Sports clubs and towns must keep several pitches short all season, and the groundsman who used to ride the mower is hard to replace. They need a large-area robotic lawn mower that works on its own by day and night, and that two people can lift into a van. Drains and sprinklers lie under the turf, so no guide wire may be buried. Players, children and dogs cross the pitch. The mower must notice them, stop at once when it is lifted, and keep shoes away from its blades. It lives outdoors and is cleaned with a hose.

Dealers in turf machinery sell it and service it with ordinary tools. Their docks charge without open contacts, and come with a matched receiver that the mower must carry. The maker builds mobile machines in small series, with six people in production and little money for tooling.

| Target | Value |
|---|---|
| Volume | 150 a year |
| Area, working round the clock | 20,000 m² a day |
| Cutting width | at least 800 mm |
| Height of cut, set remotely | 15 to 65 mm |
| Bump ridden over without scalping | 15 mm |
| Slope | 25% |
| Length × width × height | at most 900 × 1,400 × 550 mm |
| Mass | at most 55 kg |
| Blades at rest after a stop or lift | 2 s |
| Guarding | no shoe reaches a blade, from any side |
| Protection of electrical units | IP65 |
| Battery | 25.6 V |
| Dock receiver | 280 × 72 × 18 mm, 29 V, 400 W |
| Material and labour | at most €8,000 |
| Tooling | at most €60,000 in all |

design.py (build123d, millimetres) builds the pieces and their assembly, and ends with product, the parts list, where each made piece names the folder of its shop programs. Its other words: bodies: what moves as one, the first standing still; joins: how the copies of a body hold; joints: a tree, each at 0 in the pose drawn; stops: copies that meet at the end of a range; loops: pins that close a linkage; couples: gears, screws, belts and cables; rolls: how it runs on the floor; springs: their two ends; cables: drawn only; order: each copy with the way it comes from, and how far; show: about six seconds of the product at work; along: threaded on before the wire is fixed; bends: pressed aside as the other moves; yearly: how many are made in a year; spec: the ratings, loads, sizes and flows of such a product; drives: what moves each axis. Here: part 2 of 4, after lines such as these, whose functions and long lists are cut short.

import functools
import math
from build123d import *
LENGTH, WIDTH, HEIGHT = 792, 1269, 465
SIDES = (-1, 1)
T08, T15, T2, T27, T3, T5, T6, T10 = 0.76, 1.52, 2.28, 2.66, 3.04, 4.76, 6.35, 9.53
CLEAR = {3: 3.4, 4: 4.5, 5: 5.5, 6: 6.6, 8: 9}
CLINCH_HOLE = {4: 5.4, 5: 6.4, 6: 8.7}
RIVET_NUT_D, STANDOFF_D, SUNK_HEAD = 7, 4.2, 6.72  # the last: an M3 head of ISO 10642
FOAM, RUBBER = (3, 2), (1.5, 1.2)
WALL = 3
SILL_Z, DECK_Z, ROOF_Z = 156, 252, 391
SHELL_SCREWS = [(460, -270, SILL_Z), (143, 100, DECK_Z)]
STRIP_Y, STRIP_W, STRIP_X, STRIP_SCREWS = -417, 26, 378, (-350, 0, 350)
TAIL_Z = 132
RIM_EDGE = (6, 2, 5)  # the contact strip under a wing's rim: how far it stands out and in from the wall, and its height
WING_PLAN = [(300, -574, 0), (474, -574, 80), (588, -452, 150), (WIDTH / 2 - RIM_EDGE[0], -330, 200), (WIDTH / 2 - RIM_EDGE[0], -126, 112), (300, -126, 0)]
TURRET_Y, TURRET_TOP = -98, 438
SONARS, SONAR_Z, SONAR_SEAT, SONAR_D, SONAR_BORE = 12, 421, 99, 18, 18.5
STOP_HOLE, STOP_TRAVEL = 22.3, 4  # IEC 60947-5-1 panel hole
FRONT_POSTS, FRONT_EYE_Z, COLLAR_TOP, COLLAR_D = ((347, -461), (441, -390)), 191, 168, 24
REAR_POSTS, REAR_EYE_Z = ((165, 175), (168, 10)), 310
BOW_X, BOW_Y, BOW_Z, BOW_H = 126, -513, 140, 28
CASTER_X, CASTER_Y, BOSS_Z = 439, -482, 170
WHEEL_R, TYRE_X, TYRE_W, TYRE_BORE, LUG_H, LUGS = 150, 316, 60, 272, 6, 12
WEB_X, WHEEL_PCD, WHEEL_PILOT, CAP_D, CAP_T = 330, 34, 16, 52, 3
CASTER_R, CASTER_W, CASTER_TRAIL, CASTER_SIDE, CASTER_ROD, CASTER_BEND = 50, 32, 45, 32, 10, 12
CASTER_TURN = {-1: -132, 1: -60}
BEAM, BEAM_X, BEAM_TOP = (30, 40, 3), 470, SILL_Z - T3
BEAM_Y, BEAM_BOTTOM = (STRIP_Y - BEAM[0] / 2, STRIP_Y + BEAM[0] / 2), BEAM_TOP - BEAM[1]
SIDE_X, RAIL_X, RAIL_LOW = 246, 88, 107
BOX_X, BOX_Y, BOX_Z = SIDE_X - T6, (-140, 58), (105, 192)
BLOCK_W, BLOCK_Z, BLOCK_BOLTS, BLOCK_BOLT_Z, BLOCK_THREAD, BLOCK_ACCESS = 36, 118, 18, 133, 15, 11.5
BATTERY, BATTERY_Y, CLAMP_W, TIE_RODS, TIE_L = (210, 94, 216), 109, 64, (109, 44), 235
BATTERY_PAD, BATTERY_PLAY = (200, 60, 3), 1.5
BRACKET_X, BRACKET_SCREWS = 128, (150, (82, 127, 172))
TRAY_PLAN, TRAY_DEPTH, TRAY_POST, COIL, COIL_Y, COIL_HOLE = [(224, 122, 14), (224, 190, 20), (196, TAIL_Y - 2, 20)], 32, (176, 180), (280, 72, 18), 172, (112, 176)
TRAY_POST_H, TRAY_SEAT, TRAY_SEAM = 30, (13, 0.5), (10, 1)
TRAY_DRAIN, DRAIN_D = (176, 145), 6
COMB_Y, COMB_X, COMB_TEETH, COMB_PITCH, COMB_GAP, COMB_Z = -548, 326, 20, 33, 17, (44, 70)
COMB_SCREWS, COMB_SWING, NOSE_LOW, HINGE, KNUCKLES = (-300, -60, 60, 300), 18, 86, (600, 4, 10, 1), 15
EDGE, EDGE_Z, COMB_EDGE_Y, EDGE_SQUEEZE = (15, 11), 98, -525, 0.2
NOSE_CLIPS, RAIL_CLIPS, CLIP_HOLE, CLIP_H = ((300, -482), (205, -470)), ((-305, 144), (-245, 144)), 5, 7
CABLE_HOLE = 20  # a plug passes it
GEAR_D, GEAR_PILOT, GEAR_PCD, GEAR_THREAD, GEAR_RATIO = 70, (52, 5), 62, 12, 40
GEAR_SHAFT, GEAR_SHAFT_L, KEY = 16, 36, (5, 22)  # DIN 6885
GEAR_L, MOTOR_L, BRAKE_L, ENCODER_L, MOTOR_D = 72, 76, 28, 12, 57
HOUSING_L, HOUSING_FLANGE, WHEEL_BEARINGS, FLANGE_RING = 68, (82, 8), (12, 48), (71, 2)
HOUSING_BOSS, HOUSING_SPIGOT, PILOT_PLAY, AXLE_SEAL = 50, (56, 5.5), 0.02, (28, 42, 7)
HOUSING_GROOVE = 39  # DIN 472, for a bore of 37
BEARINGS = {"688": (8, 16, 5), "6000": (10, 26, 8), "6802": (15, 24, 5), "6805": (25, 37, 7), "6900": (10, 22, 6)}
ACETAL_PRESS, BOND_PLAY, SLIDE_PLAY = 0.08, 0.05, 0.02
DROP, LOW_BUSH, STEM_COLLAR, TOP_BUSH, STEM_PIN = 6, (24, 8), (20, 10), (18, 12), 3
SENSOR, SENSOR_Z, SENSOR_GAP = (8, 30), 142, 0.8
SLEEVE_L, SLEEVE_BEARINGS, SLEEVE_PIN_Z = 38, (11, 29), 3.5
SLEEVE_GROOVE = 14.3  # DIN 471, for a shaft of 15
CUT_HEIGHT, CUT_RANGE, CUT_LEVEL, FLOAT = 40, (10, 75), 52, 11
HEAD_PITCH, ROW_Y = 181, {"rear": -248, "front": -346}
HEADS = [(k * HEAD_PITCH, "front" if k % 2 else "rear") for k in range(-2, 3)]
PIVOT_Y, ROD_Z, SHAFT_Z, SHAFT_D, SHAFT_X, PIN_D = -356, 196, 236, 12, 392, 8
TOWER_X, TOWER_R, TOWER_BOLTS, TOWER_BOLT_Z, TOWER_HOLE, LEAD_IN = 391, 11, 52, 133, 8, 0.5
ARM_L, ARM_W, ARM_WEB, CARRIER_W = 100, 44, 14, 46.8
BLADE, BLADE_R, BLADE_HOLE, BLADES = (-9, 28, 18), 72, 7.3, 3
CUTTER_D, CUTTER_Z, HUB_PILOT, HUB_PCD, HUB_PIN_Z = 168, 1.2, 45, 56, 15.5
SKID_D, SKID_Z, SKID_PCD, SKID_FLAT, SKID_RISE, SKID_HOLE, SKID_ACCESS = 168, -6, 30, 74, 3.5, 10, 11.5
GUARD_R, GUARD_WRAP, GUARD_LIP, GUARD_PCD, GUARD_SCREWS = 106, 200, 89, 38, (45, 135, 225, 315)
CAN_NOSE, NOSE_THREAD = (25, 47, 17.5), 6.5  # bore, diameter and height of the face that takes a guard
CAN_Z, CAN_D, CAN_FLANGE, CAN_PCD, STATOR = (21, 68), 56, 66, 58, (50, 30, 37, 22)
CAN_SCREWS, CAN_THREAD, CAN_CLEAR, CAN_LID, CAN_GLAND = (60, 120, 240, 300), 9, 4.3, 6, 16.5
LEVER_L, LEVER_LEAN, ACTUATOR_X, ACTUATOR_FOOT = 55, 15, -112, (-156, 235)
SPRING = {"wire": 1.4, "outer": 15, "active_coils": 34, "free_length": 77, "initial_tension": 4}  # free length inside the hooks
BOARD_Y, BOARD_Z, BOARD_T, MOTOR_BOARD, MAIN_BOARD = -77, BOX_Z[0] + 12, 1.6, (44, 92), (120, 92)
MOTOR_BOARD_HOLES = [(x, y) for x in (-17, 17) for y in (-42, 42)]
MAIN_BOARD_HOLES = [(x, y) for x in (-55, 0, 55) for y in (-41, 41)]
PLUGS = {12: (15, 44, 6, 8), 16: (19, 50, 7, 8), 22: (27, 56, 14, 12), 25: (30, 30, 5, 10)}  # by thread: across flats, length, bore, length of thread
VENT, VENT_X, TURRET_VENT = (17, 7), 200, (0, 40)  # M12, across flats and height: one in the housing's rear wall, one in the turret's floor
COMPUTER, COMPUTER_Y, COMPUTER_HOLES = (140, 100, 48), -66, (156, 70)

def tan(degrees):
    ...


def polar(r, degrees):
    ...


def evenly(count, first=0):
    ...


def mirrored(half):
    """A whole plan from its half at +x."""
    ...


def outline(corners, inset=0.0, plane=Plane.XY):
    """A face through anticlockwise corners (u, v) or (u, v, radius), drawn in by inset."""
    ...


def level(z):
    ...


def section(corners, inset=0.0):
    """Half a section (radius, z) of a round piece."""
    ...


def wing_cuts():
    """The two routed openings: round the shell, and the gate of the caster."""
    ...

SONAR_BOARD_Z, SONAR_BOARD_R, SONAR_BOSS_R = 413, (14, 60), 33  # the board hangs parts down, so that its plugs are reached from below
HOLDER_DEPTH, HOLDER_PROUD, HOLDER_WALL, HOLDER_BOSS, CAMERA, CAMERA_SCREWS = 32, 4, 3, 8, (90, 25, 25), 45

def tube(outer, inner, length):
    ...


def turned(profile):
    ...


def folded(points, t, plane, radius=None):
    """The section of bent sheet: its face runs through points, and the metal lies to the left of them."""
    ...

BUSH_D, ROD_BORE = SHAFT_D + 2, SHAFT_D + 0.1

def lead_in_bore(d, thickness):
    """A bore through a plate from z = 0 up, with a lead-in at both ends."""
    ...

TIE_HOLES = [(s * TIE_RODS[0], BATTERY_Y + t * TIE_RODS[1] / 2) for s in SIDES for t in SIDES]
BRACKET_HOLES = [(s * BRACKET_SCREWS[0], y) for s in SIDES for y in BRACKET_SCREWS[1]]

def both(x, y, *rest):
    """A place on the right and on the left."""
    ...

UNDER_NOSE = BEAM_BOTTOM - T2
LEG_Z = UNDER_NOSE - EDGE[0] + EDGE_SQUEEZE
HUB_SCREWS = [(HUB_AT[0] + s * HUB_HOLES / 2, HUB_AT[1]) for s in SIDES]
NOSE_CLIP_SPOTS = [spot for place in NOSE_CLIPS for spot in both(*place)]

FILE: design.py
def make_nose_plate():
    """The plate under the apron. Its flange carries the lip's contact edge in front, and the comb's hinge behind"""
    x = FRONT_POSTS[0][0] + 16
    holes = (([(x, STRIP_Y) for x in COMB_SCREWS], CLEAR[5]), (both(*FRONT_POSTS[0]), CLEAR[6]), (both(BOW_X, BOW_Y), CLINCH_HOLE[6]), (HUB_SCREWS, CLINCH_HOLE[4]), (NOSE_CLIP_SPOTS, CLIP_HOLE))
    with BuildPart() as plate:
        extrude(folded([(COMB_Y + 20, BEAM_BOTTOM), (COMB_Y, BEAM_BOTTOM), (COMB_Y, NOSE_LOW)], T2, Plane.YZ), COMB_X, both=True)
        extrude(outline(mirrored([(COMB_X, COMB_Y + 10), (COMB_X, BOW_Y, 10), (x, FRONT_POSTS[0][1] - 14, 10), (x, BEAM_Y[1] - 2, 4)]), plane=level(UNDER_NOSE)), T2)
        with BuildSketch(level(BEAM_BOTTOM)):
            for spots, d in holes:
                with Locations(spots):
                    Circle(d / 2)
        extrude(amount=-T2, mode=Mode.SUBTRACT)
    return plate.part


def make_guard_comb():
    """Whatever passes under the lip swings it back, and its leg presses the contact edge under the nose plate."""
    front = COMB_Y + T2
    with BuildPart() as comb:
        extrude(folded([(COMB_EDGE_Y + 6, LEG_Z), (front, LEG_Z), (front, COMB_Z[0])], T2, Plane.YZ), COMB_X, both=True)
        with BuildSketch(Plane.XZ.offset(-front)):
            with Locations((0, COMB_Z[1] - 40)), GridLocations(COMB_PITCH, 0, COMB_TEETH - 1, 1):
                SlotOverall(80, COMB_GAP, rotation=90)
        extrude(amount=-T2, mode=Mode.SUBTRACT)
    return comb.part


COLLAR_THREAD = 15


def post_collar_profile():
    h, t, r = COLLAR_TOP - BEAM_BOTTOM, COLLAR_THREAD, COLLAR_D / 2
    return [(3, 0), (r - 0.5, 0), (r, 0.5), (r, h - 0.5), (r - 0.5, h), (3, h), (3, h - t), (2.5, h - t), (2.5, t), (3, t)]


def make_post_collar():
    return turned(post_collar_profile())


BRACKET_NUTS = {REAR_POSTS[0]: 6, REAR_POSTS[1]: 6, (SHELL_SCREWS[1][0], SHELL_SCREWS[1][1]): 4}


@functools.cache
def make_left_bracket():
    """Carries the tail cover and a rear handle."""
    top, (y0, y1) = DECK_Z - WALL, (REAR_POSTS[1][1] - 12, REAR_POSTS[0][1] + 11)
    with BuildPart() as bracket:
        extrude(folded([(REAR_POSTS[1][0] + 10, top), (BRACKET_X, top), (BRACKET_X, TAIL_Z), (BRACKET_SCREWS[0] + 12, TAIL_Z)], T3, Plane.XZ), 200, both=True)
        side = [(BOX_Y[1] + 12, TAIL_Z), (y1, TAIL_Z), (y1, top), (y0, top), (y0, top - 20, 4), (BOX_Y[1] + 12, top - 34, 8)]
        extrude(outline(side, plane=Plane.YZ), 200, mode=Mode.INTERSECT)
        extrude(outline([(0, 0), (190, 0), (190, y1 - 16), (162, y1), (0, y1)]), top, mode=Mode.INTERSECT)
        extrude(outline([(92, 155, 10), (165, 155, 10), (165, 215, 10), (92, 215, 10)], plane=Plane.YZ), 200, mode=Mode.SUBTRACT)
        for spot, d in BRACKET_NUTS.items():
            with Locations((*spot, top)):
                Cylinder(CLINCH_HOLE[d] / 2, 3 * T3, mode=Mode.SUBTRACT)
        with Locations([(x, y, TAIL_Z) for x, y in BRACKET_HOLES if x > 0]):
            Cylinder(CLEAR[5] / 2, 3 * T3, mode=Mode.SUBTRACT)
    return bracket.part


def make_right_bracket():
    with BuildPart() as bracket:
        mirror(make_left_bracket(), Plane.YZ)
    return bracket.part


CLAMP_Z = TAIL_Z + BATTERY[2] + BATTERY_PAD[2]


def make_battery_pad():
    with BuildPart() as cushion:
        with BuildSketch():
            RectangleRounded(*BATTERY_PAD[:2], 6)
        extrude(amount=BATTERY_PAD[2])
    return cushion.part


def make_battery_clamp():
    """Four rods draw it down on the battery, which stands between them and its two lips."""
    top, (y0, y1) = CLAMP_Z, (BATTERY_Y + s * (BATTERY[1] / 2 + BATTERY_PLAY) for s in SIDES)
    with BuildPart() as clamp:
        with BuildSketch(level(top)):
            with Locations((0, BATTERY_Y)):
                RectangleRounded(2 * TIE_RODS[0] + 14, CLAMP_W, 10)
            with Locations(TIE_HOLES):
                Circle(CLEAR[5] / 2, mode=Mode.SUBTRACT)
        extrude(amount=T2)
        extrude(folded([(y0, top - 20), (y0, top), (y1, top), (y1, top - 20)], T2, Plane.YZ), 40, both=True)
    return clamp.part


@functools.cache
def tray_form(inset=0):
    """The block under the tail, bottom up, with its rim at z = 0. Its seam is formed as a step"""
    seam, ledge = TRAY_SEAM[0] - inset / 4, TRAY_SEAM[1]
    rings = ((-30, 0), (seam - ledge, 0), (seam + ledge, ledge), (TRAY_DEPTH - inset, ledge))
    with BuildPart() as form:
        loft([outline(mirrored(TRAY_PLAN), inset + step + z * tan(3), level(z)) for z, step in rings], ruled=True)
        fillet(form.faces().sort_by(Axis.Z)[-1].edges(), 6 - inset)
    return form.part


def make_coil_tray():
    with BuildPart() as tray:
        add(tray_form())
        add(tray_form(WALL), mode=Mode.SUBTRACT)
        split(bisect_by=Plane.XY)
        with Locations(both(*TRAY_POST, TRAY_DEPTH)):
            CounterBoreHole(CLEAR[5] / 2, TRAY_SEAT[0] / 2, TRAY_SEAT[1])
        with Locations(both(*TRAY_DRAIN, TRAY_DEPTH)):
            Hole(DRAIN_D / 2)
    return tray.part


# ---------------------------------------------------------------- wheel drives (z points outward from the side plate)

RING_GROOVE = (FLANGE_RING[0] / 2 - 0.4, FLANGE_RING[0] / 2 + 2.4, 1.5)


PILOT_FLOOR = GEAR_PILOT[1] + 0.5 - T6


def axle_housing_profile():
    """Its spigot reaches through the side plate and takes the gearbox's own pilot, so that the two run true."""
    (d, t), seat, clip, low = HOUSING_FLANGE, BEARINGS["6805"][1] / 2, WHEEL_BEARINGS[1] + BEARINGS["6805"][2], -HOUSING_SPIGOT[1]
    pilot, spigot, boss, mouth, step, bore = (GEAR_PILOT[0] + PILOT_PLAY) / 2, HOUSING_SPIGOT[0] / 2, HOUSING_BOSS / 2, AXLE_SEAL[1] / 2, HOUSING_L - AXLE_SEAL[2], seat - 1.25
    return [(pilot + 0.4, low), (spigot - 0.4, low), (spigot, low + 0.4), (spigot, 0), (d / 2 - 0.5, 0), (d / 2, 0.5), (d / 2, t - 0.5), (d / 2 - 0.5, t), (boss, t), (boss, HOUSING_L - 1), (boss - 1, HOUSING_L),
            (mouth + 0.5, HOUSING_L), (mouth, HOUSING_L - 1), (mouth, step), (seat + 0.4, step), (seat, step - 0.8),
            (seat, clip + 1.6), (HOUSING_GROOVE / 2, clip + 1.6), (HOUSING_GROOVE / 2, clip), (seat, clip), (seat, WHEEL_BEARINGS[0]), (bore, WHEEL_BEARINGS[0]),
            (bore, PILOT_FLOOR), (pilot, PILOT_FLOOR), (pilot, low + 0.4)]


def make_axle_housing():
    with BuildPart() as housing:
        revolve(section(axle_housing_profile()), Axis.Z)
        with BuildSketch():
            Circle(RING_GROOVE[1])
            Circle(RING_GROOVE[0], mode=Mode.SUBTRACT)
        extrude(amount=RING_GROOVE[2], mode=Mode.SUBTRACT)
        with PolarLocations(GEAR_PCD / 2, 4, 45):
            Hole(CLEAR[5] / 2)
    return housing.part


AXLE_END, AXLE_BORE, AXLE_KEYWAY, AXLE_FLANGE, KEY_TOP = 3, 30, 25, (46, 10), GEAR_SHAFT / 2 + 2.3
RUN_OUT_D, RUN_OUT_Z = 6, AXLE_END + AXLE_KEYWAY + 1  # the blind keyway ends in a cross hole


def axle_profile():
    face, r, shoulder, clip = WEB_X - SIDE_X, BEARINGS["6805"][0] / 2, WHEEL_BEARINGS[1] + BEARINGS["6805"][2], WHEEL_BEARINGS[0]
    rim, bore, floor, land = AXLE_FLANGE[0] / 2, GEAR_SHAFT / 2, AXLE_END + AXLE_BORE, AXLE_SEAL[0] / 2
    return [(bore + 0.4, AXLE_END), (r - 0.6, AXLE_END), (r, AXLE_END + 1), (r, clip - 1.3), (r - 0.55, clip - 1.3), (r - 0.55, clip), (r, clip), (r, shoulder), (land - 0.6, shoulder), (land - 0.6, shoulder + 2.5), (land, shoulder + 4),
            (land, face - AXLE_FLANGE[1], 1.5), (rim - 0.5, face - AXLE_FLANGE[1]), (rim, face - AXLE_FLANGE[1] + 0.5), (rim, face - 0.5), (rim - 0.5, face), (WHEEL_PILOT / 2, face),
            (WHEEL_PILOT / 2, face + 3.4), (WHEEL_PILOT / 2 - 0.6, face + 4), (0, face + 4), (0, floor), (bore, floor), (bore, AXLE_END + 0.4)]


def make_axle():
    with BuildPart() as axle:
        revolve(section(axle_profile()), Axis.Z)
        with Locations((0, 0, AXLE_END)):
            Box(KEY_TOP, KEY[0], AXLE_KEYWAY, align=(Align.MIN, Align.CENTER, Align.MIN), mode=Mode.SUBTRACT)  # DIN 6885
        with Locations(Plane.YZ * Pos(0, RUN_OUT_Z)):
            Cylinder(RUN_OUT_D / 2, GEAR_SHAFT, align=(Align.CENTER, Align.CENTER, Align.MIN), mode=Mode.SUBTRACT)
        with PolarLocations(WHEEL_PCD / 2, 4):
            Hole(5 / 2)
    return axle.part


def spacer_profile(outer, inner, length):
    return [(inner / 2, 0), (outer / 2 - 0.3, 0), (outer / 2, 0.3), (outer / 2, length - 0.3), (outer / 2 - 0.3, length), (inner / 2 + 0.3, length), (inner / 2, length - 0.3)]


WHEEL_SPAN, SLEEVE_SPAN = WHEEL_BEARINGS[1] - WHEEL_BEARINGS[0] - BEARINGS["6805"][2], SLEEVE_BEARINGS[1] - SLEEVE_BEARINGS[0] - BEARINGS["6802"][2]
SPACERS = {"outer": (36.8, 33, WHEEL_SPAN), "inner": (28.6, 25.2, WHEEL_SPAN)}


def make_outer_spacer():
    return turned(spacer_profile(*SPACERS["outer"]))


def make_inner_spacer():
    return turned(spacer_profile(*SPACERS["inner"]))


GEAR_FACE = -T6
MOTOR_FACE = GEAR_FACE - GEAR_L
BRAKE_FACE = MOTOR_FACE - MOTOR_L


def make_gear_case():
    r, pilot, top, bore = GEAR_D / 2, GEAR_PILOT[0] / 2, GEAR_FACE + GEAR_PILOT[1], GEAR_SHAFT / 2 + 0.1
    with BuildPart() as case:
        revolve(section([(bore, top), (bore, GEAR_FACE - 16), (26, GEAR_FACE - 16), (26, MOTOR_FACE + 6), (8, MOTOR_FACE + 6), (8, MOTOR_FACE), (r - 2, MOTOR_FACE), (r, MOTOR_FACE + 2),
                         (r, GEAR_FACE), (pilot, GEAR_FACE), (pilot, top - 0.5), (pilot - 0.5, top)]), Axis.Z)
        with Locations((0, 0, GEAR_FACE)), PolarLocations(GEAR_PCD / 2, 4, 45):
            Hole(5 / 2, GEAR_THREAD)
    return case.part


def make_gear_output():
    r, end = GEAR_SHAFT / 2 - 0.01, GEAR_FACE + GEAR_SHAFT_L
    with BuildPart() as output:
        revolve(section([(0, GEAR_FACE - 28), (7.2, GEAR_FACE - 28), (7.2, GEAR_FACE - 38), (25, GEAR_FACE - 38), (25, GEAR_FACE - 16.1), (r, GEAR_FACE - 16.1), (r, end - 0.5), (r - 0.5, end), (0, end)]), Axis.Z)
        with Locations((0, 0, end - 3)):
            Box(GEAR_SHAFT / 2 + 2, KEY[0] - 0.02, KEY[1], align=(Align.MIN, Align.CENTER, Align.MAX))
    return output.part


def make_drive_stator():
    r = MOTOR_D / 2
    return turned([(4.05, BRAKE_FACE), (r - 1, BRAKE_FACE), (r, BRAKE_FACE + 1), (r, MOTOR_FACE), (4.05, MOTOR_FACE), (4.05, MOTOR_FACE - 9), (15.5, MOTOR_FACE - 9), (15.5, BRAKE_FACE + 9), (4.05, BRAKE_FACE + 9)])


def make_drive_rotor():
    sun, tail = GEAR_FACE - 28.5, BRAKE_FACE - BRAKE_L - 6
    return turned([(0, tail), (4, tail), (4, BRAKE_FACE + 9.1), (15, BRAKE_FACE + 9.1), (15, MOTOR_FACE - 9.1), (4, MOTOR_FACE - 9.1), (4, MOTOR_FACE + 7), (7, MOTOR_FACE + 7), (7, sun), (0, sun)])


def make_drive_brake():
    return turned([(4.5, BRAKE_FACE - BRAKE_L), (25, BRAKE_FACE - BRAKE_L), (26, BRAKE_FACE - BRAKE_L + 1), (26, BRAKE_FACE - 9), (23, BRAKE_FACE - 9), (23, BRAKE_FACE - 5), (26, BRAKE_FACE - 5), (26, BRAKE_FACE), (4.5, BRAKE_FACE)])


def make_drive_encoder():
    z = BRAKE_FACE - BRAKE_L
    return turned([(0, z - ENCODER_L), (19, z - ENCODER_L, 2), (19, z), (5, z), (5, z - 7), (0, z - 7)])


# ---------------------------------------------------------------- casters (z up through the swivel, the wheel trailing to +y)

BLOCK_CLIP = BLOCK_Z + 3.5
STEM_COLLAR_Z = BLOCK_CLIP + LOW_BUSH[1] + DROP
STEM_PIN_Z, BLOCK_SEAT = STEM_COLLAR_Z + STEM_COLLAR[1] / 2, STEM_COLLAR_Z + STEM_COLLAR[1] + 1
STEM_TOP, BLOCK_ROOF, BLOCK_BORE = BLOCK_SEAT + TOP_BUSH[1] - 1.5, BLOCK_SEAT + TOP_BUSH[1], STEM_COLLAR[0] + 2
ROD_KNEE, SLEEVE_BORE, SLEEVE_COLLAR = (110, 8, 98), CASTER_ROD + 0.03, 18
SLEEVE_END = (sum(SLEEVE_BEARINGS) + BEARINGS["6802"][2]) / 2


def caster_path(hand):
    """The corners of the bent rod, from the top of the stem down to the end of the axle."""
    x, (z0, y, z1) = hand * CASTER_SIDE, ROD_KNEE
    return [(0, 0, STEM_TOP), (0, 0, z0), (x, y, z1), (x, CASTER_TRAIL, CASTER_R), (-hand * SLEEVE_END, CASTER_TRAIL, CASTER_R)]


def caster_pins(hand):
    """The middles of the two pin holes, which run along y."""
    return [(0, 0, STEM_PIN_Z), (hand * (SLEEVE_PIN_Z - SLEEVE_END), CASTER_TRAIL, CASTER_R)]


def caster_rod(hand):
    corners = caster_path(hand)
    with BuildPart() as rod:
        with BuildLine() as path:
            FilletPolyline(corners, radius=CASTER_BEND)
        with BuildSketch(level(STEM_TOP)):
            Circle(CASTER_ROD / 2)
        sweep(path=path.line)
        chamfer([face.edge() for face in rod.faces().filter_by(GeomType.PLANE)], LEAD_IN)
        with Locations([Pos(spot) * Rot(90, 0, 0) for spot in caster_pins(hand)]):
            Cylinder(STEM_PIN / 2, CASTER_ROD + 2, mode=Mode.SUBTRACT)
    return rod.part


def make_right_caster_rod():
    return caster_rod(1)


def make_left_caster_rod():
    return caster_rod(-1)


def sleeve_profile():
    """The wheel's two bearings slip on it, between its collar and a circlip. It slides on the rod's end, and is pinned through its collar, beside the wheel"""
    r, z0, z1 = (BEARINGS["6802"][0] - SLIDE_PLAY) / 2, SLEEVE_BEARINGS[0], SLEEVE_BEARINGS[1] + BEARINGS["6802"][2]
    bore, collar, root = SLEEVE_BORE / 2, SLEEVE_COLLAR / 2 - 0.2, SLEEVE_GROOVE / 2
    return [(bore, 0), (collar - 0.3, 0), (collar, 0.3), (collar, z0), (r, z0), (r, z1), (root, z1), (root, z1 + 1.1), (r, z1 + 1.1), (r, SLEEVE_L - 0.8), (r - 0.5, SLEEVE_L),
            (bore + LEAD_IN, SLEEVE_L), (bore, SLEEVE_L - LEAD_IN)]


def make_caster_sleeve():
    with BuildPart() as sleeve:
        revolve(section(sleeve_profile()), Axis.Z)
        with Locations(Plane.XZ * Pos(0, SLEEVE_PIN_Z)):
            Hole(STEM_PIN / 2)
    return sleeve.part


CASTER_BUSH = (LOW_BUSH[0] - 0.04, CASTER_ROD + 0.1, LOW_BUSH[1])


def make_caster_bush():
    """The lower bush of the stem; the collar lands on it when the caster hangs"""
    return turned(spacer_profile(*CASTER_BUSH))


def caster_wheel_profile():
    seat, w, s = (BEARINGS["6802"][1] - ACETAL_PRESS) / 2, CASTER_W / 2, SLEEVE_SPAN / 2
    return [(10.3, -s), (seat, -s), (seat, -w + 0.6), (seat + 0.6, -w), (CASTER_R, -w, 13), (CASTER_R, w, 13), (seat + 0.6, w), (seat, w - 0.6), (seat, s), (10.3, s)]


def make_caster_wheel():
    return turned(caster_wheel_profile())


def block_plan():
    return mirrored([(BLOCK_W / 2, -BLOCK_W / 2, BLOCK_W / 2), (BLOCK_W / 2, BEAM_Y[0] - CASTER_Y)])


def make_caster_block():
    """The lift sensor goes into the inboard end of its cross hole, and a plug into the other"""
    seat, ledge, bush, top = LOW_BUSH[0] / 2, BLOCK_CLIP + LOW_BUSH[1], CASTER_ROD / 2 + 1, BOSS_Z - WALL
    with BuildPart() as block:
        extrude(outline(block_plan(), plane=level(BLOCK_Z)), BEAM_TOP - 1 - BLOCK_Z)
        with Locations((0, 0, BLOCK_Z)):
            Cylinder(BLOCK_W / 2, top - BLOCK_Z, align=(Align.CENTER, Align.CENTER, Align.MIN))
        revolve(section([(0, BLOCK_Z), (seat + 0.5, BLOCK_Z), (seat, BLOCK_Z + 0.5), (seat, BLOCK_CLIP - 1.3), (seat + 0.6, BLOCK_CLIP - 1.3), (seat + 0.6, BLOCK_CLIP), (seat, BLOCK_CLIP), (seat, ledge),
                         (BLOCK_BORE / 2, ledge), (BLOCK_BORE / 2, BLOCK_SEAT), (bush, BLOCK_SEAT), (bush, BLOCK_ROOF), (2.5, BLOCK_ROOF), (2.5, top), (0, top)]), Axis.Z, mode=Mode.SUBTRACT)
        with Locations(Plane.YZ * Pos(0, SENSOR_Z)):
            Hole(SENSOR[0] / 2)
        with Locations(Plane.XZ.offset(CASTER_Y - BEAM_Y[0]) * Pos(0, BLOCK_BOLT_Z)), GridLocations(BLOCK_BOLTS, 0, 2, 1):
            Cylinder(3, 2 * BLOCK_THREAD, mode=Mode.SUBTRACT)
            Cylinder(2.5, 2 * (BLOCK_THREAD + 2), mode=Mode.SUBTRACT)
    return block.part


# ---------------------------------------------------------------- cutting head (z = 0 is the height of cut)

HUB_Z = CUTTER_Z + T3
SEAL_Z = CAN_Z[0] + 1
LOW_BEARING_Z, TOP_BEARING_Z, LID_TOP, END_FLOAT = SEAL_Z + 5, CAN_Z[1] - 6, CAN_Z[1] + CAN_LID, 1


def can_profile():
    (z0, z1), r, bore, seat = CAN_Z, CAN_FLANGE / 2, STATOR[0] / 2 + 0.02, (BEARINGS["6000"][1] + BOND_PLAY) / 2
    floor, (hollow, nose, low) = LOW_BEARING_Z + BEARINGS["6000"][2], CAN_NOSE
    return [(6.5, z0), (hollow / 2, z0), (hollow / 2, low), (nose / 2 - 0.5, low), (nose / 2, low + 0.5), (nose / 2, z0 + 8), (CAN_D / 2, z0 + 12),
            (CAN_D / 2, z1 - 12), (r - 0.5, z1 - 12), (r, z1 - 11.5), (r, z1 - 0.3), (r - 0.3, z1), (bore + 0.4, z1), (bore, z1 - 1.2),
            (bore, STATOR[2]), (bore - 3, STATOR[2]), (bore - 3, floor), (seat + 0.4, floor), (seat, floor - 0.4), (seat, LOW_BEARING_Z), (9.9, LOW_BEARING_Z), (9.5, LOW_BEARING_Z - 0.7), (9.5, SEAL_Z), (6.5, SEAL_Z)]


def make_motor_can():
    with BuildPart() as can:
        revolve(section(can_profile()), Axis.Z)
        with Locations([(*polar(CAN_PCD / 2, a), CAN_Z[1]) for a in CAN_SCREWS]):
            Hole(4 / 2, CAN_THREAD)
            Hole(3.3 / 2, CAN_THREAD + 1.4)
        with Locations([(*polar(GUARD_PCD / 2, a), CAN_NOSE[2]) for a in GUARD_SCREWS]):
            Hole(3 / 2, NOSE_THREAD)
            Hole(2.5 / 2, NOSE_THREAD + 1)
    return can.part


# The outer heads work close to the wings' rear rims. Each carries a guard round the rear half of its blades, at every height of cut.
HOOD_Z, GUARD_START = CAN_NOSE[2] - T3, 90 - GUARD_WRAP / 2
GUARD_CHORD = polar(GUARD_R + T2, GUARD_START)[1]


def make_guard_hood():
    """The hub's pin goes in through its slot."""
    with BuildPart() as hood:
        with BuildSketch():
            Circle(GUARD_R + T2)
            split(bisect_by=Plane.XZ.offset(-GUARD_CHORD), keep=Keep.BOTTOM)
            Circle(CAN_NOSE[1] / 2 + 4)
            Circle(CAN_NOSE[0] / 2, mode=Mode.SUBTRACT)
            Rectangle(8, CAN_NOSE[1], align=(Align.CENTER, Align.MAX), mode=Mode.SUBTRACT)
        extrude(amount=T3)
        with Locations([Pos(polar(GUARD_PCD / 2, a)) * Rot(180, 0, 0) for a in GUARD_SCREWS]):
            CounterSinkHole(CLEAR[3] / 2, SUNK_HEAD / 2, counter_sink_angle=90)
    return hood.part


def guard_sector(inner, z0, z1):
    with BuildPart() as part:
        revolve(Rot(0, 0, GUARD_START) * section([(inner, z0), (GUARD_R + T2, z0), (GUARD_R + T2, z1), (inner, z1)]), Axis.Z, GUARD_WRAP)
    return part.part


def make_guard_band():
    return guard_sector(GUARD_R, SKID_Z + T2, HOOD_Z)


def make_toe_guard():
    """It covers the blades' ends from below, as far in as the skid."""
    return guard_sector(GUARD_LIP, 0, T2)


def can_lid_profile():
    z, r, spigot, (_, d, w) = CAN_Z[1], CAN_FLANGE / 2, STATOR[0] / 2 - 0.01, BEARINGS["688"]
    low, d, w = TOP_BEARING_Z, d + SLIDE_PLAY, w + END_FLOAT
    return [(d / 2 + 0.3, low), (spigot - 0.5, low), (spigot, low + 0.8), (spigot, low + 2), (spigot - 1.15, low + 2), (spigot - 1.15, low + 4), (spigot, low + 4), (spigot, z), (r - 0.3, z), (r, z + 0.3),
            (r, LID_TOP - 0.5), (r - 0.5, LID_TOP), (0, LID_TOP), (0, low + w + 1.5), (6.5, low + w + 1.5), (6.5, low + w), (d / 2, low + w), (d / 2, low + 0.3)]


def make_can_lid():
    with BuildPart() as lid:
        revolve(section(can_lid_profile()), Axis.Z)
        with Locations([(*polar(CAN_PCD / 2, a), LID_TOP) for a in CAN_SCREWS]):
            Hole(CAN_CLEAR / 2, CAN_LID)
        with Locations((0, CAN_GLAND)):
            Hole(12 / 2)
    return lid.part


ROTOR_Z, ROTOR_BORE = STATOR[2] + 4, 14
SKID_BEARINGS, SHIM = [SKID_Z + 3.5 + k * BEARINGS["6900"][2] for k in (0, 1)], 0.5
HUB_FLOOR, SPINDLE_TIP, SPINDLE_THREAD = SKID_BEARINGS[1] + BEARINGS["6900"][2] + SHIM, SKID_BEARINGS[0] + 0.2, 8.8
HUB_WEB, SKID_HUB_D, SKID_THREAD = HUB_FLOOR + 3, 37, 7


def spindle_profile():
    shoulder, top, seat = LOW_BEARING_Z + BEARINGS["6000"][2], TOP_BEARING_Z + BEARINGS["688"][2], ROTOR_BORE / 2 - 0.015
    tip, slip = SPINDLE_TIP, 5 - SLIDE_PLAY / 2
    return [(2, tip), (slip - 0.5, tip), (slip, tip + 0.8), (slip, CAN_Z[0] - 1), (5, CAN_Z[0]), (5, shoulder), (7, shoulder), (7, ROTOR_Z - 4), (8.5, ROTOR_Z - 4), (8.5, ROTOR_Z), (seat, ROTOR_Z), (seat, TOP_BEARING_Z - 1.5), (seat - 0.5, TOP_BEARING_Z - 0.5),
            (5, TOP_BEARING_Z - 0.5), (5, TOP_BEARING_Z), (4, TOP_BEARING_Z), (4, top - 0.5), (3.6, top), (0, top), (0, tip + 12), (1.65, tip + 11), (1.65, tip + SPINDLE_THREAD), (2, tip + SPINDLE_THREAD)]


def make_spindle():
    with BuildPart() as spindle:
        revolve(section(spindle_profile()), Axis.Z)
        with Locations(Plane.XZ * Pos(0, HUB_PIN_Z)):
            Hole(3 / 2)
    return spindle.part


def hub_profile():
    pilot, r, top, recess = HUB_PILOT / 2 - 0.1, HUB_PCD / 2 + 6, CAN_Z[0] - 1.5, SKID_HUB_D / 2 + 1
    return [(recess, CUTTER_Z), (pilot - 0.4, CUTTER_Z), (pilot, CUTTER_Z + 0.4), (pilot, HUB_Z), (r - 0.3, HUB_Z), (r, HUB_Z + 0.3), (r, HUB_WEB - 0.5), (r - 0.5, HUB_WEB), (11, HUB_WEB), (11, top - 0.5), (10.5, top),
            (5.4, top), (5.01, top - 0.4), (5.01, HUB_FLOOR), (recess, HUB_FLOOR)]


def make_disc_hub():
    with BuildPart() as hub:
        revolve(section(hub_profile()), Axis.Z)
        with PolarLocations(HUB_PCD / 2, BLADES, 60):
            Hole(4 / 2)
        with Locations(Plane.XZ * Pos(0, HUB_PIN_Z)):
            Hole(3 / 2)
    return hub.part


def make_cutting_disc():
    with BuildPart() as disc:
        with BuildSketch():
            Circle(CUTTER_D / 2)
            Circle(HUB_PILOT / 2, mode=Mode.SUBTRACT)
            with PolarLocations(HUB_PCD / 2, BLADES, 60):
                Circle(CLEAR[4] / 2, mode=Mode.SUBTRACT)
            with PolarLocations(BLADE_R, BLADES):
                Circle(CLINCH_HOLE[4] / 2, mode=Mode.SUBTRACT)
        extrude(amount=T3)
    return disc.part


BLADE_BEVEL = 18


def make_blade():
    """Both long edges cut, since the spindles reverse."""
    x0, x1, w = BLADE
    run = T08 / tan(BLADE_BEVEL)
    with BuildPart() as blade:
        extrude(outline(mirrored([(w / 2, 0), (w / 2 - run, T08)]), plane=Plane.YZ.offset(x0)), x1 - x0)
        Hole(BLADE_HOLE / 2)
    return blade.part


def skid_hub_profile():
    """Two bearings side by side take the tilt of a load on the skid's rim."""
    seat, r, top = (BEARINGS["6900"][1] + BOND_PLAY) / 2, SKID_HUB_D / 2, HUB_FLOOR - 1
    return [(seat - 1.525, SKID_Z), (r - 0.5, SKID_Z), (r, SKID_Z + 0.5), (r, top - 0.5), (r - 0.5, top), (seat + 0.4, top), (seat, top - 0.4), (seat, SKID_BEARINGS[0]), (seat - 1.525, SKID_BEARINGS[0])]


def make_skid_hub():
    with BuildPart() as hub:
        revolve(section(skid_hub_profile()), Axis.Z)
        with Locations((0, 0, SKID_Z)), PolarLocations(SKID_PCD / 2, 3):
            Hole(3 / 2, SKID_THREAD)
            Hole(2.5 / 2, SKID_THREAD + 1)
    return hub.part


def skid_face():
    """The hollow face of the skid: a flat, and a rim that is turned up to ride over a rise."""
    return [(0, SKID_Z), (SKID_FLAT, SKID_Z), (SKID_D / 2, SKID_Z + SKID_RISE)]

def make_skid_plate():
    """The blades' screws are reached through its three large holes."""
    _, knee, rim = skid_face()
    ramp = math.degrees(math.atan2(SKID_RISE, SKID_D / 2 - SKID_FLAT))
    out, down = polar(T27, 90 - ramp)
    with BuildPart() as skid:
        revolve(section([(SKID_HOLE / 2, SKID_Z - T27), (SKID_FLAT + T27 * tan(ramp / 2), SKID_Z - T27), (rim[0] + out, rim[1] - down), rim, knee, (SKID_HOLE / 2, SKID_Z)]), Axis.Z)
        with Locations([Pos(*polar(SKID_PCD / 2, a), SKID_Z - T27) * Rot(180, 0, 0) for a in evenly(3)]):
            CounterSinkHole(CLEAR[3] / 2, SUNK_HEAD / 2, counter_sink_angle=90)
        with PolarLocations(BLADE_R, BLADES, 60):
            Hole(SKID_ACCESS / 2)
    return skid.part


def pin_spots(row):
    """Where the lower and the upper arm hold a head, as (y, z) of the head."""
    return [(PIVOT_Y + ARM_L - ROW_Y[row], z - CUT_LEVEL) for z in (ROD_Z, SHAFT_Z)]


def cheek(row, hand):
    """One of the two angles by which a head hangs in its arms."""
    (y, z0), (_, z1) = pin_spots(row)
    x, r, knee, toe = CARRIER_W / 2 + T2, CAN_FLANGE / 2, LID_TOP + 12, 10
    back, rise = (r, [(-r, knee + 8, 8)]) if row == "rear" else (64, [(4, knee, 12), (-r, knee, 3)])
    with BuildPart() as part:
        extrude(folded([(toe, LID_TOP), (x, LID_TOP), (x, z1 + 20)], T2, Plane.XZ), 130, both=True)
        side = [(-r, LID_TOP), (back, LID_TOP), (back, knee, 6), (y + 12, z0 - 12, 30), (y + 12, z1 + 12, 11), (y - 12, z1 + 12, 11), (y - 12, z0 - 4, 30), *rise]
        extrude(outline(side, plane=Plane.YZ), x, mode=Mode.INTERSECT)
        extrude(outline([(toe, -r), (x - 2 * T2, -r), (x - 2 * T2, back), (toe, back)], plane=level(LID_TOP)), T2)
        with Locations([(*polar(CAN_PCD / 2, a), LID_TOP + T2) for a in CAN_SCREWS]):
            Hole(CAN_CLEAR / 2, T2)
        with Locations([Plane.YZ * Pos(y, z) for z in (z0, z1)]):
            Hole(PIN_D / 2 + 0.1)
        if hand == "right":
            mirror(about=Plane.YZ, mode=Mode.REPLACE)
    return part.part


def make_left_front_cheek():
    return cheek("front", "left")


def make_right_front_cheek():
    return cheek("front", "right")


def make_left_rear_cheek():
    return cheek("rear", "left")


def make_right_rear_cheek():
    return cheek("rear", "right")


ARM_SPAN = (20, ARM_L - 18)


def make_arm():
    """Its pivot is the x axis, and it points to +y."""
    x, top, (y0, y1) = ARM_W / 2, ARM_WEB + T2, ARM_SPAN
    neck = top - 2 * T2
    with BuildPart() as arm:
        extrude(folded([(x, -12), (x, top), (-x, top), (-x, -12)], T2, Plane.XZ), 130, both=True)
        side = [(-11, -11, 11), (ARM_L + 9, -9, 8.5), (ARM_L + 9, 9, 8.5), (y1, 9, 1), (y1, top), (y0, top), (y0, neck - 0.7, 0.5), (-11, neck - 0.7, 10.5)]
        extrude(outline(side, plane=Plane.YZ), x, both=True, mode=Mode.INTERSECT)
        for y, d in ((0, BUSH_D), (ARM_L, PIN_D + 2)):
            with Locations(Plane.YZ * Pos(y, 0)):
                Hole(d / 2)
    return arm.part


FINGER_W, FINGER_SPACER, LEVER_BORE = 22, 14, SHAFT_D + 0.03
HORN_L, HORN_ROOT, HORN_TIP = 56, 12, 5


def make_lift_finger(drilled=True):
    """Pinned to the lift shaft: the upper arm rests on its paddle, and can rise until it meets the horn. Drawn flat, as (y, z)."""
    (y0, _), top, w = ARM_SPAN, ARM_WEB + T2, FINGER_W / 2
    turn = lambda y, z: polar(math.hypot(y, z), math.degrees(math.atan2(z, y)) + FLOAT)
    side = [(-w, -w, 8), (w, -w, 8), (w, 5, 2), (48, ARM_WEB - 5, 2), (48, ARM_WEB), (y0 - 5, ARM_WEB), (*turn(y0 - 3, top), 2),
            turn(HORN_L, top), (*turn(HORN_L, top + HORN_TIP), 2), (*turn(y0 - 12, top + HORN_ROOT), 6), (-w, 9, 10)]
    with BuildPart() as finger:
        extrude(outline(side), T10 / 2, both=True)
        if drilled:
            add(Pos(0, 0, -T10 / 2) * lead_in_bore(LEVER_BORE, T10), mode=Mode.SUBTRACT)
            with Locations(Plane.YZ):
                Hole(4 / 2)
    return finger.part


CLIP_Z, SPRING_OFFSET = CARRIER_W / 2 + T2 + 0.3, 36


def arm_pin_profile():
    """A groove for a clip on each side of the carrier, and one for the spring's hook."""
    z, r, end = CLIP_Z, PIN_D / 2, SPRING_OFFSET + 3
    groove = lambda z0, width: [(r, z0), (r - 1, z0), (r - 1, z0 + width), (r, z0 + width)]
    return [(0, -z - 3), (r - 0.5, -z - 3), (r, -z - 2.5), *groove(-z - 0.8, 0.8), *groove(z, 0.8), *groove(SPRING_OFFSET - 1, 2), (r, end - 0.5), (r - 0.5, end), (0, end)]


def make_arm_pin():
    return turned(arm_pin_profile())


def arm_angle(height):
    return math.degrees(math.asin((height - CUT_LEVEL) / ARM_L))


LIFT = arm_angle(CUT_HEIGHT)
ARM_END = polar(ARM_L, LIFT)
SPRING_SPAN = math.hypot(ARM_END[0], ARM_END[1] + ROD_Z - SHAFT_Z)
SPRING_L = SPRING_SPAN - SHAFT_D / 2 - PIN_D / 2


def make_float_spring():
    return tube(SPRING["outer"], SPRING["outer"] - 2 * SPRING["wire"], SPRING_L)


BUSH_ROOM = 1.2
LEVER_X = -RAIL_X - T5 - BUSH_ROOM - T10 / 2


def make_lift_shaft():
    with BuildPart() as shaft:
        add(make_pivot_rod())
        with Locations([Plane.XZ * Pos(x, 0) for x, _ in HEADS], Plane.XZ * Pos(LEVER_X, 0)):
            Hole(4 / 2)
    return shaft.part


def make_pivot_rod():
    with BuildPart() as rod:
        Cylinder(SHAFT_D / 2, 2 * SHAFT_X, rotation=(0, 90, 0))
        chamfer(rod.edges().filter_by(GeomType.CIRCLE), 2 * LEAD_IN)
    return rod.part


LEVER_W, LEVER_EYE = 26, polar(LEVER_L, 90 - LEVER_LEAN)


def make_lift_lever(drilled=True):
    """Drawn flat, as (y, z) about the lift shaft."""
    (y, z), w = LEVER_EYE, LEVER_W / 2
    with BuildPart() as lever:
        extrude(outline([(-w, -w, 9), (w, -w, 9), (w, 10, 20), (y + 10, z + 9, 7), (y - 7, z + 9, 7), (-w, 10, 20)]), T10 / 2, both=True)
        if drilled:
            add(Pos(0, 0, -T10 / 2) * lead_in_bore(LEVER_BORE, T10), mode=Mode.SUBTRACT)
            with Locations(LEVER_EYE):
                Hole(6 / 2)
            with Locations(Plane.YZ):
                Hole(4 / 2)
    return lever.part


def lever_eye(height):
    y, z = polar(LEVER_L, 90 - LEVER_LEAN + arm_angle(height))
    return PIVOT_Y + y, SHAFT_Z + z


ACTUATOR_L = math.dist(lever_eye(CUT_HEIGHT), ACTUATOR_FOOT)
STROKE = [math.dist(lever_eye(h), ACTUATOR_FOOT) - ACTUATOR_L for h in CUT_RANGE]
ACTUATOR_NOSE, PISTON_Z = 140, 100


FOOT_COLLAR, FOOT_JOURNAL, FOOT_THREAD, FOOT_RELIEF = (16, 12), 14.4, 16, 2.65


def foot_pin_profile():
    """The actuator's foot turns on it. Its collar bears on the rail at z = 0."""
    r, (d, z), relief = PIN_D / 2, FOOT_COLLAR, PIN_D / 2 - 0.9
    clip, end = z + FOOT_JOURNAL, z + FOOT_JOURNAL + 3.5
    return [(0, -FOOT_THREAD), (r - 0.8, -FOOT_THREAD), (r, 0.8 - FOOT_THREAD), (r, -FOOT_RELIEF), (relief, -FOOT_RELIEF), (relief, 0), (d / 2, 0), (d / 2, z - 0.5), (d / 2 - 0.5, z), (r, z),
            (r, clip), (r - 1, clip), (r - 1, clip + 0.8), (r, clip + 0.8), (r, end - 0.5), (r - 0.5, end), (0, end)]


def make_foot_pin():
    return turned(foot_pin_profile())


def actuator_eye():
    with BuildPart(mode=Mode.PRIVATE) as eye:
        Cylinder(9, 14, rotation=(0, 90, 0))
    return eye.part


def make_actuator_case():
    """Its foot is the x axis, and it points to +z."""
    z0, z1 = PISTON_Z + STROKE[0], PISTON_Z + 8 + STROKE[1]
    with BuildPart() as case:
        revolve(section([(0, 0), (7, 0), (7, 13), (17, 13, 2), (17, 78, 2), (13, 80), (13, ACTUATOR_NOSE, 2), (7.05, ACTUATOR_NOSE), (7.05, z1), (10.1, z1), (10.1, z0), (0, z0)]), Axis.Z)
        add(actuator_eye())
        with Locations(Plane.YZ):
            Hole(PIN_D / 2 + 0.03)
    return case.part


def make_actuator_rod():
    with BuildPart() as rod:
        revolve(section([(0, PISTON_Z), (10, PISTON_Z), (10, PISTON_Z + 8), (7, PISTON_Z + 8), (7, ACTUATOR_L), (0, ACTUATOR_L)]), Axis.Z)
        with Locations((0, 0, ACTUATOR_L)):
            add(actuator_eye())
        with Locations(Plane.YZ * Pos(0, ACTUATOR_L)):
            Hole(PIN_D / 2 + 0.03)
    return rod.part


# ---------------------------------------------------------------- circuit boards, bare

def bare_board(size, holes):
    with BuildPart() as part:
        with BuildSketch():
            RectangleRounded(*size, 2)
            with Locations(holes):
                Circle(1.6, mode=Mode.SUBTRACT)
        extrude(amount=BOARD_T)
    return part.part


def make_motor_board():
    return bare_board(MOTOR_BOARD, MOTOR_BOARD_HOLES)


def make_main_board():
    return bare_board(MAIN_BOARD, MAIN_BOARD_HOLES)


SONAR_BOARD_HOLES = [polar(SONAR_BOSS_R, a) for a in (90, 210, 330)]


def make_sonar_board():
    with BuildPart() as part:
        add(tube(2 * SONAR_BOARD_R[1], 2 * SONAR_BOARD_R[0], BOARD_T))
        with Locations(SONAR_BOARD_HOLES):
            Hole(1.6)
    return part.part


# ---------------------------------------------------------------- bought parts

EAR_T = 3


def block(size, radius, ears=(), hole=0):
    """A case that stands on z = 0, with ears round its mounting holes."""
    with BuildPart() as part:
        with BuildSketch():
            RectangleRounded(*size[:2], radius)
        extrude(amount=size[2])
        fillet(part.edges().group_by(Axis.Z)[-1], min(radius - 0.5, 3))
        if ears:
            with BuildSketch():
                RectangleRounded(*(max(2 * abs(e[k]) for e in ears) + 10 for k in (0, 1)), 3)
                with Locations(ears):
                    Circle(hole / 2, mode=Mode.SUBTRACT)
            extrude(amount=EAR_T)
    return part.part


def make_computer():
    w, d, h = COMPUTER
    with BuildPart() as computer:
        add(block(COMPUTER, 5, [(s * COMPUTER_HOLES[0] / 2, t * COMPUTER_HOLES[1] / 2) for s in SIDES for t in SIDES], CLEAR[4]))
        with Locations((0, 0, h)), GridLocations(10, 0, 12, 1):
            Box(6, d, 16, mode=Mode.SUBTRACT)
    return computer.part


def make_charging_coil():
    with BuildPart() as coil:
        with BuildSketch():
            RectangleRounded(*COIL[:2], 24)
        extrude(amount=COIL[2])
    return coil.part


def make_safety_edge():
    """One lies behind the apron's lip, which gives way and presses on it; the other lies over the comb's leg."""
    deep, wide = EDGE
    with BuildPart() as edge:
        extrude(outline([(-deep, -wide / 2, 5), (0, -wide / 2), (0, wide / 2), (-deep, wide / 2, 5)], plane=Plane.YZ), COMB_X - 6, both=True)
    return edge.part


def make_rim_edge():
    """A contact strip, laid round the rim of the wing at +x; turned over, it serves the other."""
    out, inward, high = RIM_EDGE
    with BuildPart() as edge:
        with BuildSketch():
            add(outline(WING_PLAN, -out))
            add([outline(WING_PLAN, inward), *(outline(cut) for cut in wing_cuts())], mode=Mode.SUBTRACT)
        extrude(amount=high / 2, both=True)
    return edge.part


def hinge_half(fixed):
    """Half of a continuous hinge about the x axis: the fixed leaf stands up, and the other lies toward +y."""
    length, d, width, t = HINGE
    pitch, r = length / KNUCKLES, d / 2
    leaf = [(-r, 0), (t - r, 0), (t - r, width), (-r, width)] if fixed else [(0, -r), (width, -r), (width, t - r), (0, t - r)]
    with BuildPart() as half:
        extrude(outline(leaf, plane=Plane.YZ), length / 2, both=True)
        with GridLocations(2 * pitch, 0, KNUCKLES // 2 + (not fixed), 1):
            Box(pitch + 0.2, d + 0.6, d + 0.6, mode=Mode.SUBTRACT)
        with GridLocations(2 * pitch, 0, KNUCKLES // 2 + fixed, 1):
            Cylinder(r, pitch - 0.2, rotation=(0, 90, 0))
        Cylinder(r - t + 0.05 * (not fixed), length, rotation=(0, 90, 0), mode=Mode.ADD if fixed else Mode.SUBTRACT)
    return half.part


def make_lift_sensor():
    """Its face lies at z = 0."""
    return turned([(0, 0), (SENSOR[0] / 2, 0), (SENSOR[0] / 2, SENSOR[1] - 3), (3, SENSOR[1] - 3), (3, SENSOR[1]), (0, SENSOR[1])])


def make_stem_collar():
    with BuildPart() as collar:
        add(turned(spacer_profile(STEM_COLLAR[0], CASTER_ROD + 0.03, STEM_COLLAR[1])))
        with Locations(Plane.XZ * Pos(0, STEM_COLLAR[1] / 2)):
            Hole(STEM_PIN / 2)
    return collar.part


def make_camera():
    w, h, d = CAMERA
    with BuildPart() as camera:
        with BuildSketch():
            SlotOverall(w, h)
        extrude(amount=d)
        with Locations([(x, 0, d) for x in (-33, -4, 12, 33)]):
            Hole(4.5, 1)
        with GridLocations(CAMERA_SCREWS, 0, 2, 1):
            Cylinder(1.5, 2 * 5, mode=Mode.SUBTRACT)
    return camera.part


def make_sonar():
    """Its flange bears on z = 0."""
    return turned([(0, -22), (6, -22), (SONAR_D / 2, -14), (SONAR_D / 2, 0), (10.8, 0), (10.8, 2, 1.5), (7.8, 2), (7.5, 1.2), (0, 1.2)])


COLLAR_H, STOP_BODY, STOP_Z = 9, 34, TURRET_TOP + RUBBER[1]


def make_stop_body():
    floor = COLLAR_H - 1 - STOP_TRAVEL
    return turned([(0, -STOP_BODY), (10, -STOP_BODY), (10, -14), (11, -14), (11, 0), (25, 0), (25, 2), (19, COLLAR_H), (16.2, COLLAR_H), (16.2, floor), (6.05, floor), (6.05, 2), (8.1, 2), (8.1, -2 - STOP_TRAVEL), (0, -2 - STOP_TRAVEL)])


def make_stop_button():
    top = HEIGHT - STOP_Z
    return turned([(0, -2), (8, -2), (8, 2), (6, 2), (6, COLLAR_H - 1), (16, COLLAR_H - 1), (16, top, 3), (0, top)])


SWITCH_BODY, SWITCH_NECK, SWITCH_STUDS = (44, 26), 12, 22


def make_main_switch():
    """Its body bears on z = 0 from behind the panel; the key pulls out in the off position"""
    (d, deep), neck = SWITCH_BODY, SWITCH_NECK
    with BuildPart() as switch:
        revolve(section([(0, -deep), (d / 2, -deep, 4), (d / 2, 0), (11, 0), (11, neck), (6, neck), (6, neck + 2), (0, neck + 2)]), Axis.Z)
        extrude(outline(mirrored([(10, neck + 1, 2), (10, neck + 11, 4)]), plane=Plane.YZ), 3, both=True)
        with Locations((0, 0, -deep)), GridLocations(0, SWITCH_STUDS, 1, 2):
            Cylinder(5, 2 * 8)
    return switch.part


def nut(across, d, height):
    with BuildPart() as part:
        with BuildSketch():
            RegularPolygon(across / 2, 6, major_radius=False)
            Circle(d / 2, mode=Mode.SUBTRACT)
        extrude(amount=height)
    return part.part


def lock_nut(d):
    across, body, height = {3: (5.5, 2.4, 4), 4: (7, 3.2, 5), 5: (8, 4.7, 6.2), 8: (13, 6.8, 9.2)}[d]
    with BuildPart() as part:
        add(nut(across, d, body))
        revolve(section([(d / 2, body), (across * 0.47, body), (across * 0.4, height), (d / 2, height)]), Axis.Z)
    return part.part


def set_screw(d, length):
    with BuildPart() as part:
        revolve(section([(0, -length), (d * 0.4, -length), (d / 2, d * 0.1 - length), (d / 2, 0), (0, 0)]), Axis.Z)
        with BuildSketch():
            RegularPolygon(d / 4, 6, major_radius=False)
        extrude(amount=-d * 0.39, mode=Mode.SUBTRACT)
    return part.part


HEAD_SIZES = {"ISO4762": {5: (8.5, 5, 4), 6: (10, 6, 5)}, "ISO7380": {3: (5.7, 1.65, 2), 4: (7.6, 2.2, 2.5), 5: (9.5, 2.75, 3), 6: (10.5, 3.3, 4)}, "TAPPING": {2.9: (5.5, 2.4, 2), 3.5: (6.6, 2.9, 2.5)}}


def screw(kind, d, length, shoulder=None, head=None):
    """Its head bears on z = 0. shoulder: diameter and length of a plain part under the head."""
    across, height, key = head or HEAD_SIZES[kind][d]
    top = [(across / 2, height * 0.9), (across * 0.45, height)] if kind == "ISO4762" else [(across / 2, height * 0.2), (across * 0.42, height * 0.6), (across * 0.3, height)]
    neck = [(d / 2, -shoulder[1]), (shoulder[0] / 2, -shoulder[1]), (shoulder[0] / 2, 0)] if shoulder else [(d / 2, 0)]
    tip = [(d * 0.1, -length), (d / 2, d * 0.8 - length)] if kind == "TAPPING" else [(d * 0.39, -length), (d / 2, d * 0.11 - length)]
    with BuildPart() as part:
        revolve(section([(0, -length), *tip, *neck, (across / 2, 0), *top, (0, height)]), Axis.Z)
        with BuildSketch(level(height)):
            RegularPolygon(key / 2, 6, major_radius=False)
        extrude(amount=-height * 0.55, mode=Mode.SUBTRACT)
    return part.part


def sunk_screw(length):
    """M3, with the top of its head at z = 0."""
    with BuildPart() as part:
        revolve(section([(0, -length), (1.2, -length), (1.5, 0.3 - length), (1.5, 1.5 - SUNK_HEAD / 2), (SUNK_HEAD / 2, 0), (0, 0)]), Axis.Z)
        with BuildSketch():
            RegularPolygon(1, 6, major_radius=False)
        extrude(amount=-1.1, mode=Mode.SUBTRACT)
    return part.part


def clinch_nut(d):
    across, height = {4: (7.9, 2), 5: (8.7, 2), 6: (11, 4)}[d]
    return turned([(d / 2, -0.9), (CLINCH_HOLE[d] / 2, -0.9), (CLINCH_HOLE[d] / 2, 0), (across / 2, 0), (across / 2, height), (d / 2, height)])


def insert(d, length):
    return turned([(d / 2, -length), (d / 2 + 0.5, -length), (d / 2 + 0.5, 0), (d / 2, 0)])


def gland(d=12, height=22):
    """Its thread points to -z."""
    r, (across, _, bore, thread) = d / 2, PLUGS[d]
    with BuildPart() as part:
        add(nut(across, bore, 3.5))
        revolve(section([(bore / 2, -thread), (r, -thread), (r, 5.5), (across * 0.555, 5.5), (across * 0.555, height - 6), (r, height), (bore / 2, height)]), Axis.Z)
    return part.part


def socket(d):
    """A panel socket with its plug screwed on."""
    with BuildPart() as part:
        add([gland(d, PLUGS[d][1]), tube(d + 7, d, 1.5)])
    return part.part


def make_vent():
    """A membrane under its cap passes air and no water."""
    (across, height), (_, _, bore, thread) = VENT, PLUGS[12]
    r, cap = bore / 2, across / 2 - 1
    with BuildPart() as vent:
        add(nut(across, bore, height / 2))
        revolve(section([(r, -thread), (6, -thread), (6, 1), (cap, 1), (cap, height, 1), (0, height), (0, height - 2), (r, height - 2)]), Axis.Z)
    return vent.part


def make_standoff():
    """Blind, so that no water comes in by it."""
    h = BOARD_Z - BOX_Z[0]
    return turned([(0, 0), (STANDOFF_D / 2, 0), (STANDOFF_D / 2, h), (1.5, h), (1.5, h - 5), (0, h - 5)])


def bearing(name, ring):
    bore, outside, width = BEARINGS[name]
    split_at = bore + 0.32 * (outside - bore)
    return tube(split_at, bore, width) if ring == "inner" else tube(outside, split_at + 0.1, width)


def lip_seal(bore, outside, width):
    return turned([(bore / 2, 0), (outside / 2, 0), (outside / 2, width), (outside / 2 - 1.5, width), (outside / 2 - 1.5, 1.5), (bore / 2 + 1, 1.5), (bore / 2 + 1, width - 2), (bore / 2, width - 2)])


def clip(outer, inner, thickness, gap):
    with BuildPart() as part:
        add(tube(outer, inner, thickness))
        Box(outer, gap, 2 * thickness + 1, align=(Align.MIN, Align.CENTER, Align.CENTER), mode=Mode.SUBTRACT)
    return part.part


def circlip(groove, back, lug, thickness):
    """DIN 471 on a shaft, where back and lug are its widths; DIN 472 in a bore, where they are negative."""
    r, gap = groove / 2, 1.5 if lug > 0 else groove / 5
    with BuildPart() as part:
        add(tube(2 * max(r, r + back), 2 * min(r, r + back), thickness))
        with BuildSketch():
            Circle(max(r, r + lug))
            Circle(min(r, r + lug), mode=Mode.SUBTRACT)
            Rectangle(groove, gap + 2 * abs(lug), align=(Align.MIN, Align.CENTER), mode=Mode.INTERSECT)
        extrude(amount=thickness)
        Box(groove, gap, 2 * thickness + 1, align=(Align.MIN, Align.CENTER, Align.CENTER), mode=Mode.SUBTRACT)
    return part.part


def o_ring(bore, cord):
    with BuildPart() as part:
        Torus((bore + cord) / 2, cord / 2)
    return part.part


def bush(bore, flange, length=4):
    """Its flange stands on z = 0, and its body points to -z."""
    r, end = bore / 2 + 0.04, 1 - length
    return turned([(r + 0.3, end), (bore / 2 + 0.7, end), (bore / 2 + 1, end + 0.5), (bore / 2 + 1, 0), (flange / 2, 0), (flange / 2, 1), (r + 0.4, 1), (r, 0.6), (r, end + 0.3)])


def grommet(panel):
    """Slit, so that it goes round a finished lead. Its groove takes a panel from z = 0 down."""
    r = CABLE_HOLE / 2
    return turned([(3, -panel - 2), (r, -panel - 2), (r + 1, -panel), (r, -panel), (r, 0), (r + 2, 0), (r + 2, 2, 1), (3, 2)])


def cable_clip(panel):
    """It snaps into a panel from z = 0 down, and the cable runs along x."""
    r = CLIP_HOLE / 2
    with BuildPart() as part:
        revolve(section([(0, -panel - 3), (r - 0.8, -panel - 3), (r + 0.4, -panel), (r, -panel), (r, 0), (5, 0), (5, 2), (0, 2)]), Axis.Z)
        with Locations(Plane.YZ * Pos(0, CLIP_H)):
            Cylinder(CLIP_H - 1, 6)
            Hole(CLIP_H - 2.5)
    return part.part


def dowel(d, length):
    return turned([(0, 0), (d * 0.4, 0), (d / 2, d * 0.1), (d / 2, length - d * 0.1), (d * 0.4, length), (0, length)])


def make_set_collar():
    with BuildPart() as collar:
        add(tube(22, SHAFT_D + 0.04, 12))
        with Locations(Plane.XZ.offset(11) * Pos(0, 6)):
            Hole(6 / 2, 9)
    return collar.part


def make_tray_post():
    with BuildPart() as post:
        add(nut(8, 5, 12))
        with BuildSketch(level(12)):
            RegularPolygon(4, 6, major_radius=False)
        extrude(amount=TRAY_POST_H - 12)
        with Locations((0, 0, TRAY_POST_H)):
            Cylinder(2.5, 6, align=(Align.CENTER, Align.CENTER, Align.MIN))
    return post.part


# ---------------------------------------------------------------- where the pieces go

HERE, DOWN, FORWARD = [Location()], Rot(180, 0, 0), Rot(90, 0, 0)


def put(piece, *places):
    """Copies of a piece. Each list of places lies within the list before it."""
    found = HERE
    for group in places:
        found = [outer * inner for outer in found for inner in (group if isinstance(group, list) else [group])]
    return [place * piece for place in found]


def at(spots, z):
    return [Pos(x, y, z) for x, y, *_ in spots]


def up(*heights):
    return [Pos(0, 0, z) for z in heights]


def around(r, angles, z):
    return [Rot(0, 0, a) * Pos(r, 0, z) for a in angles]


def grid(size, z):
    return [Pos(s * size[0] / 2, t * size[1] / 2, z) for s in SIDES for t in SIDES]


def sideways(x, y=0, z=0):
    """A place on each side, with its z pointing outward."""
    return [Pos(s * x, y, z) * Rot(0, 90 * s, 0) for s in SIDES]


def facing(x, way, spots):
    """The places (y, z) on each side, with their z pointing outward if way is 1, and inward if it is -1."""
    return [Pos(s * x, y, z) * Rot(0, 90 * s * way, 0) for s in SIDES for y, z in spots]


def upright(x, thickness):
    """A plate on each side, with its inner face at x."""
    return [Plane.YZ.offset(v).location for v in (-x - thickness, x)]


def between(posts, z):
    """The middle of a handle, on each side."""
    (x0, y0), (x1, y1) = posts
    return [Pos(s * (x0 + x1) / 2, (y0 + y1) / 2, z) * Rot(0, 0, s * math.degrees(math.atan2(y1 - y0, x1 - x0))) for s in SIDES]


DRIVES, WHEELS = sideways(SIDE_X, 0, WHEEL_R), sideways(WEB_X, 0, WHEEL_R)
BLOCKS = at(both(CASTER_X, CASTER_Y), 0)
CASTERS = [place * Rot(0, 0, CASTER_TURN[s]) for place, s in zip(BLOCKS, SIDES)]
CASTER_AXLES = [c * Pos(0, CASTER_TRAIL, CASTER_R) * Rot(0, 90 * s, 0) for c, s in zip(CASTERS, SIDES)]
SLEEVES = [axle * Pos(0, 0, SLEEVE_END) * DOWN for axle in CASTER_AXLES]
CASTER_PINS = [*(c * Pos(0, 0, STEM_PIN_Z) for c in CASTERS), *(sleeve * Pos(0, 0, SLEEVE_PIN_Z) for sleeve in SLEEVES)]
SENSORS, SENSOR_NUTS, BLOCK_PLUGS = (facing(CASTER_X + way * r, way, [(CASTER_Y, SENSOR_Z)]) for r, way in ((STEM_COLLAR[0] / 2 + SENSOR_GAP, -1), (BLOCK_W / 2, -1), (BLOCK_W / 2, 1)))
CUTTERS = [Pos(x, ROW_Y[row] + ARM_END[0] - ARM_L, CUT_HEIGHT) for x, row in HEADS]
GUARDED = [0, len(HEADS) - 1]
GUARDS = [CUTTERS[k] for k in GUARDED]
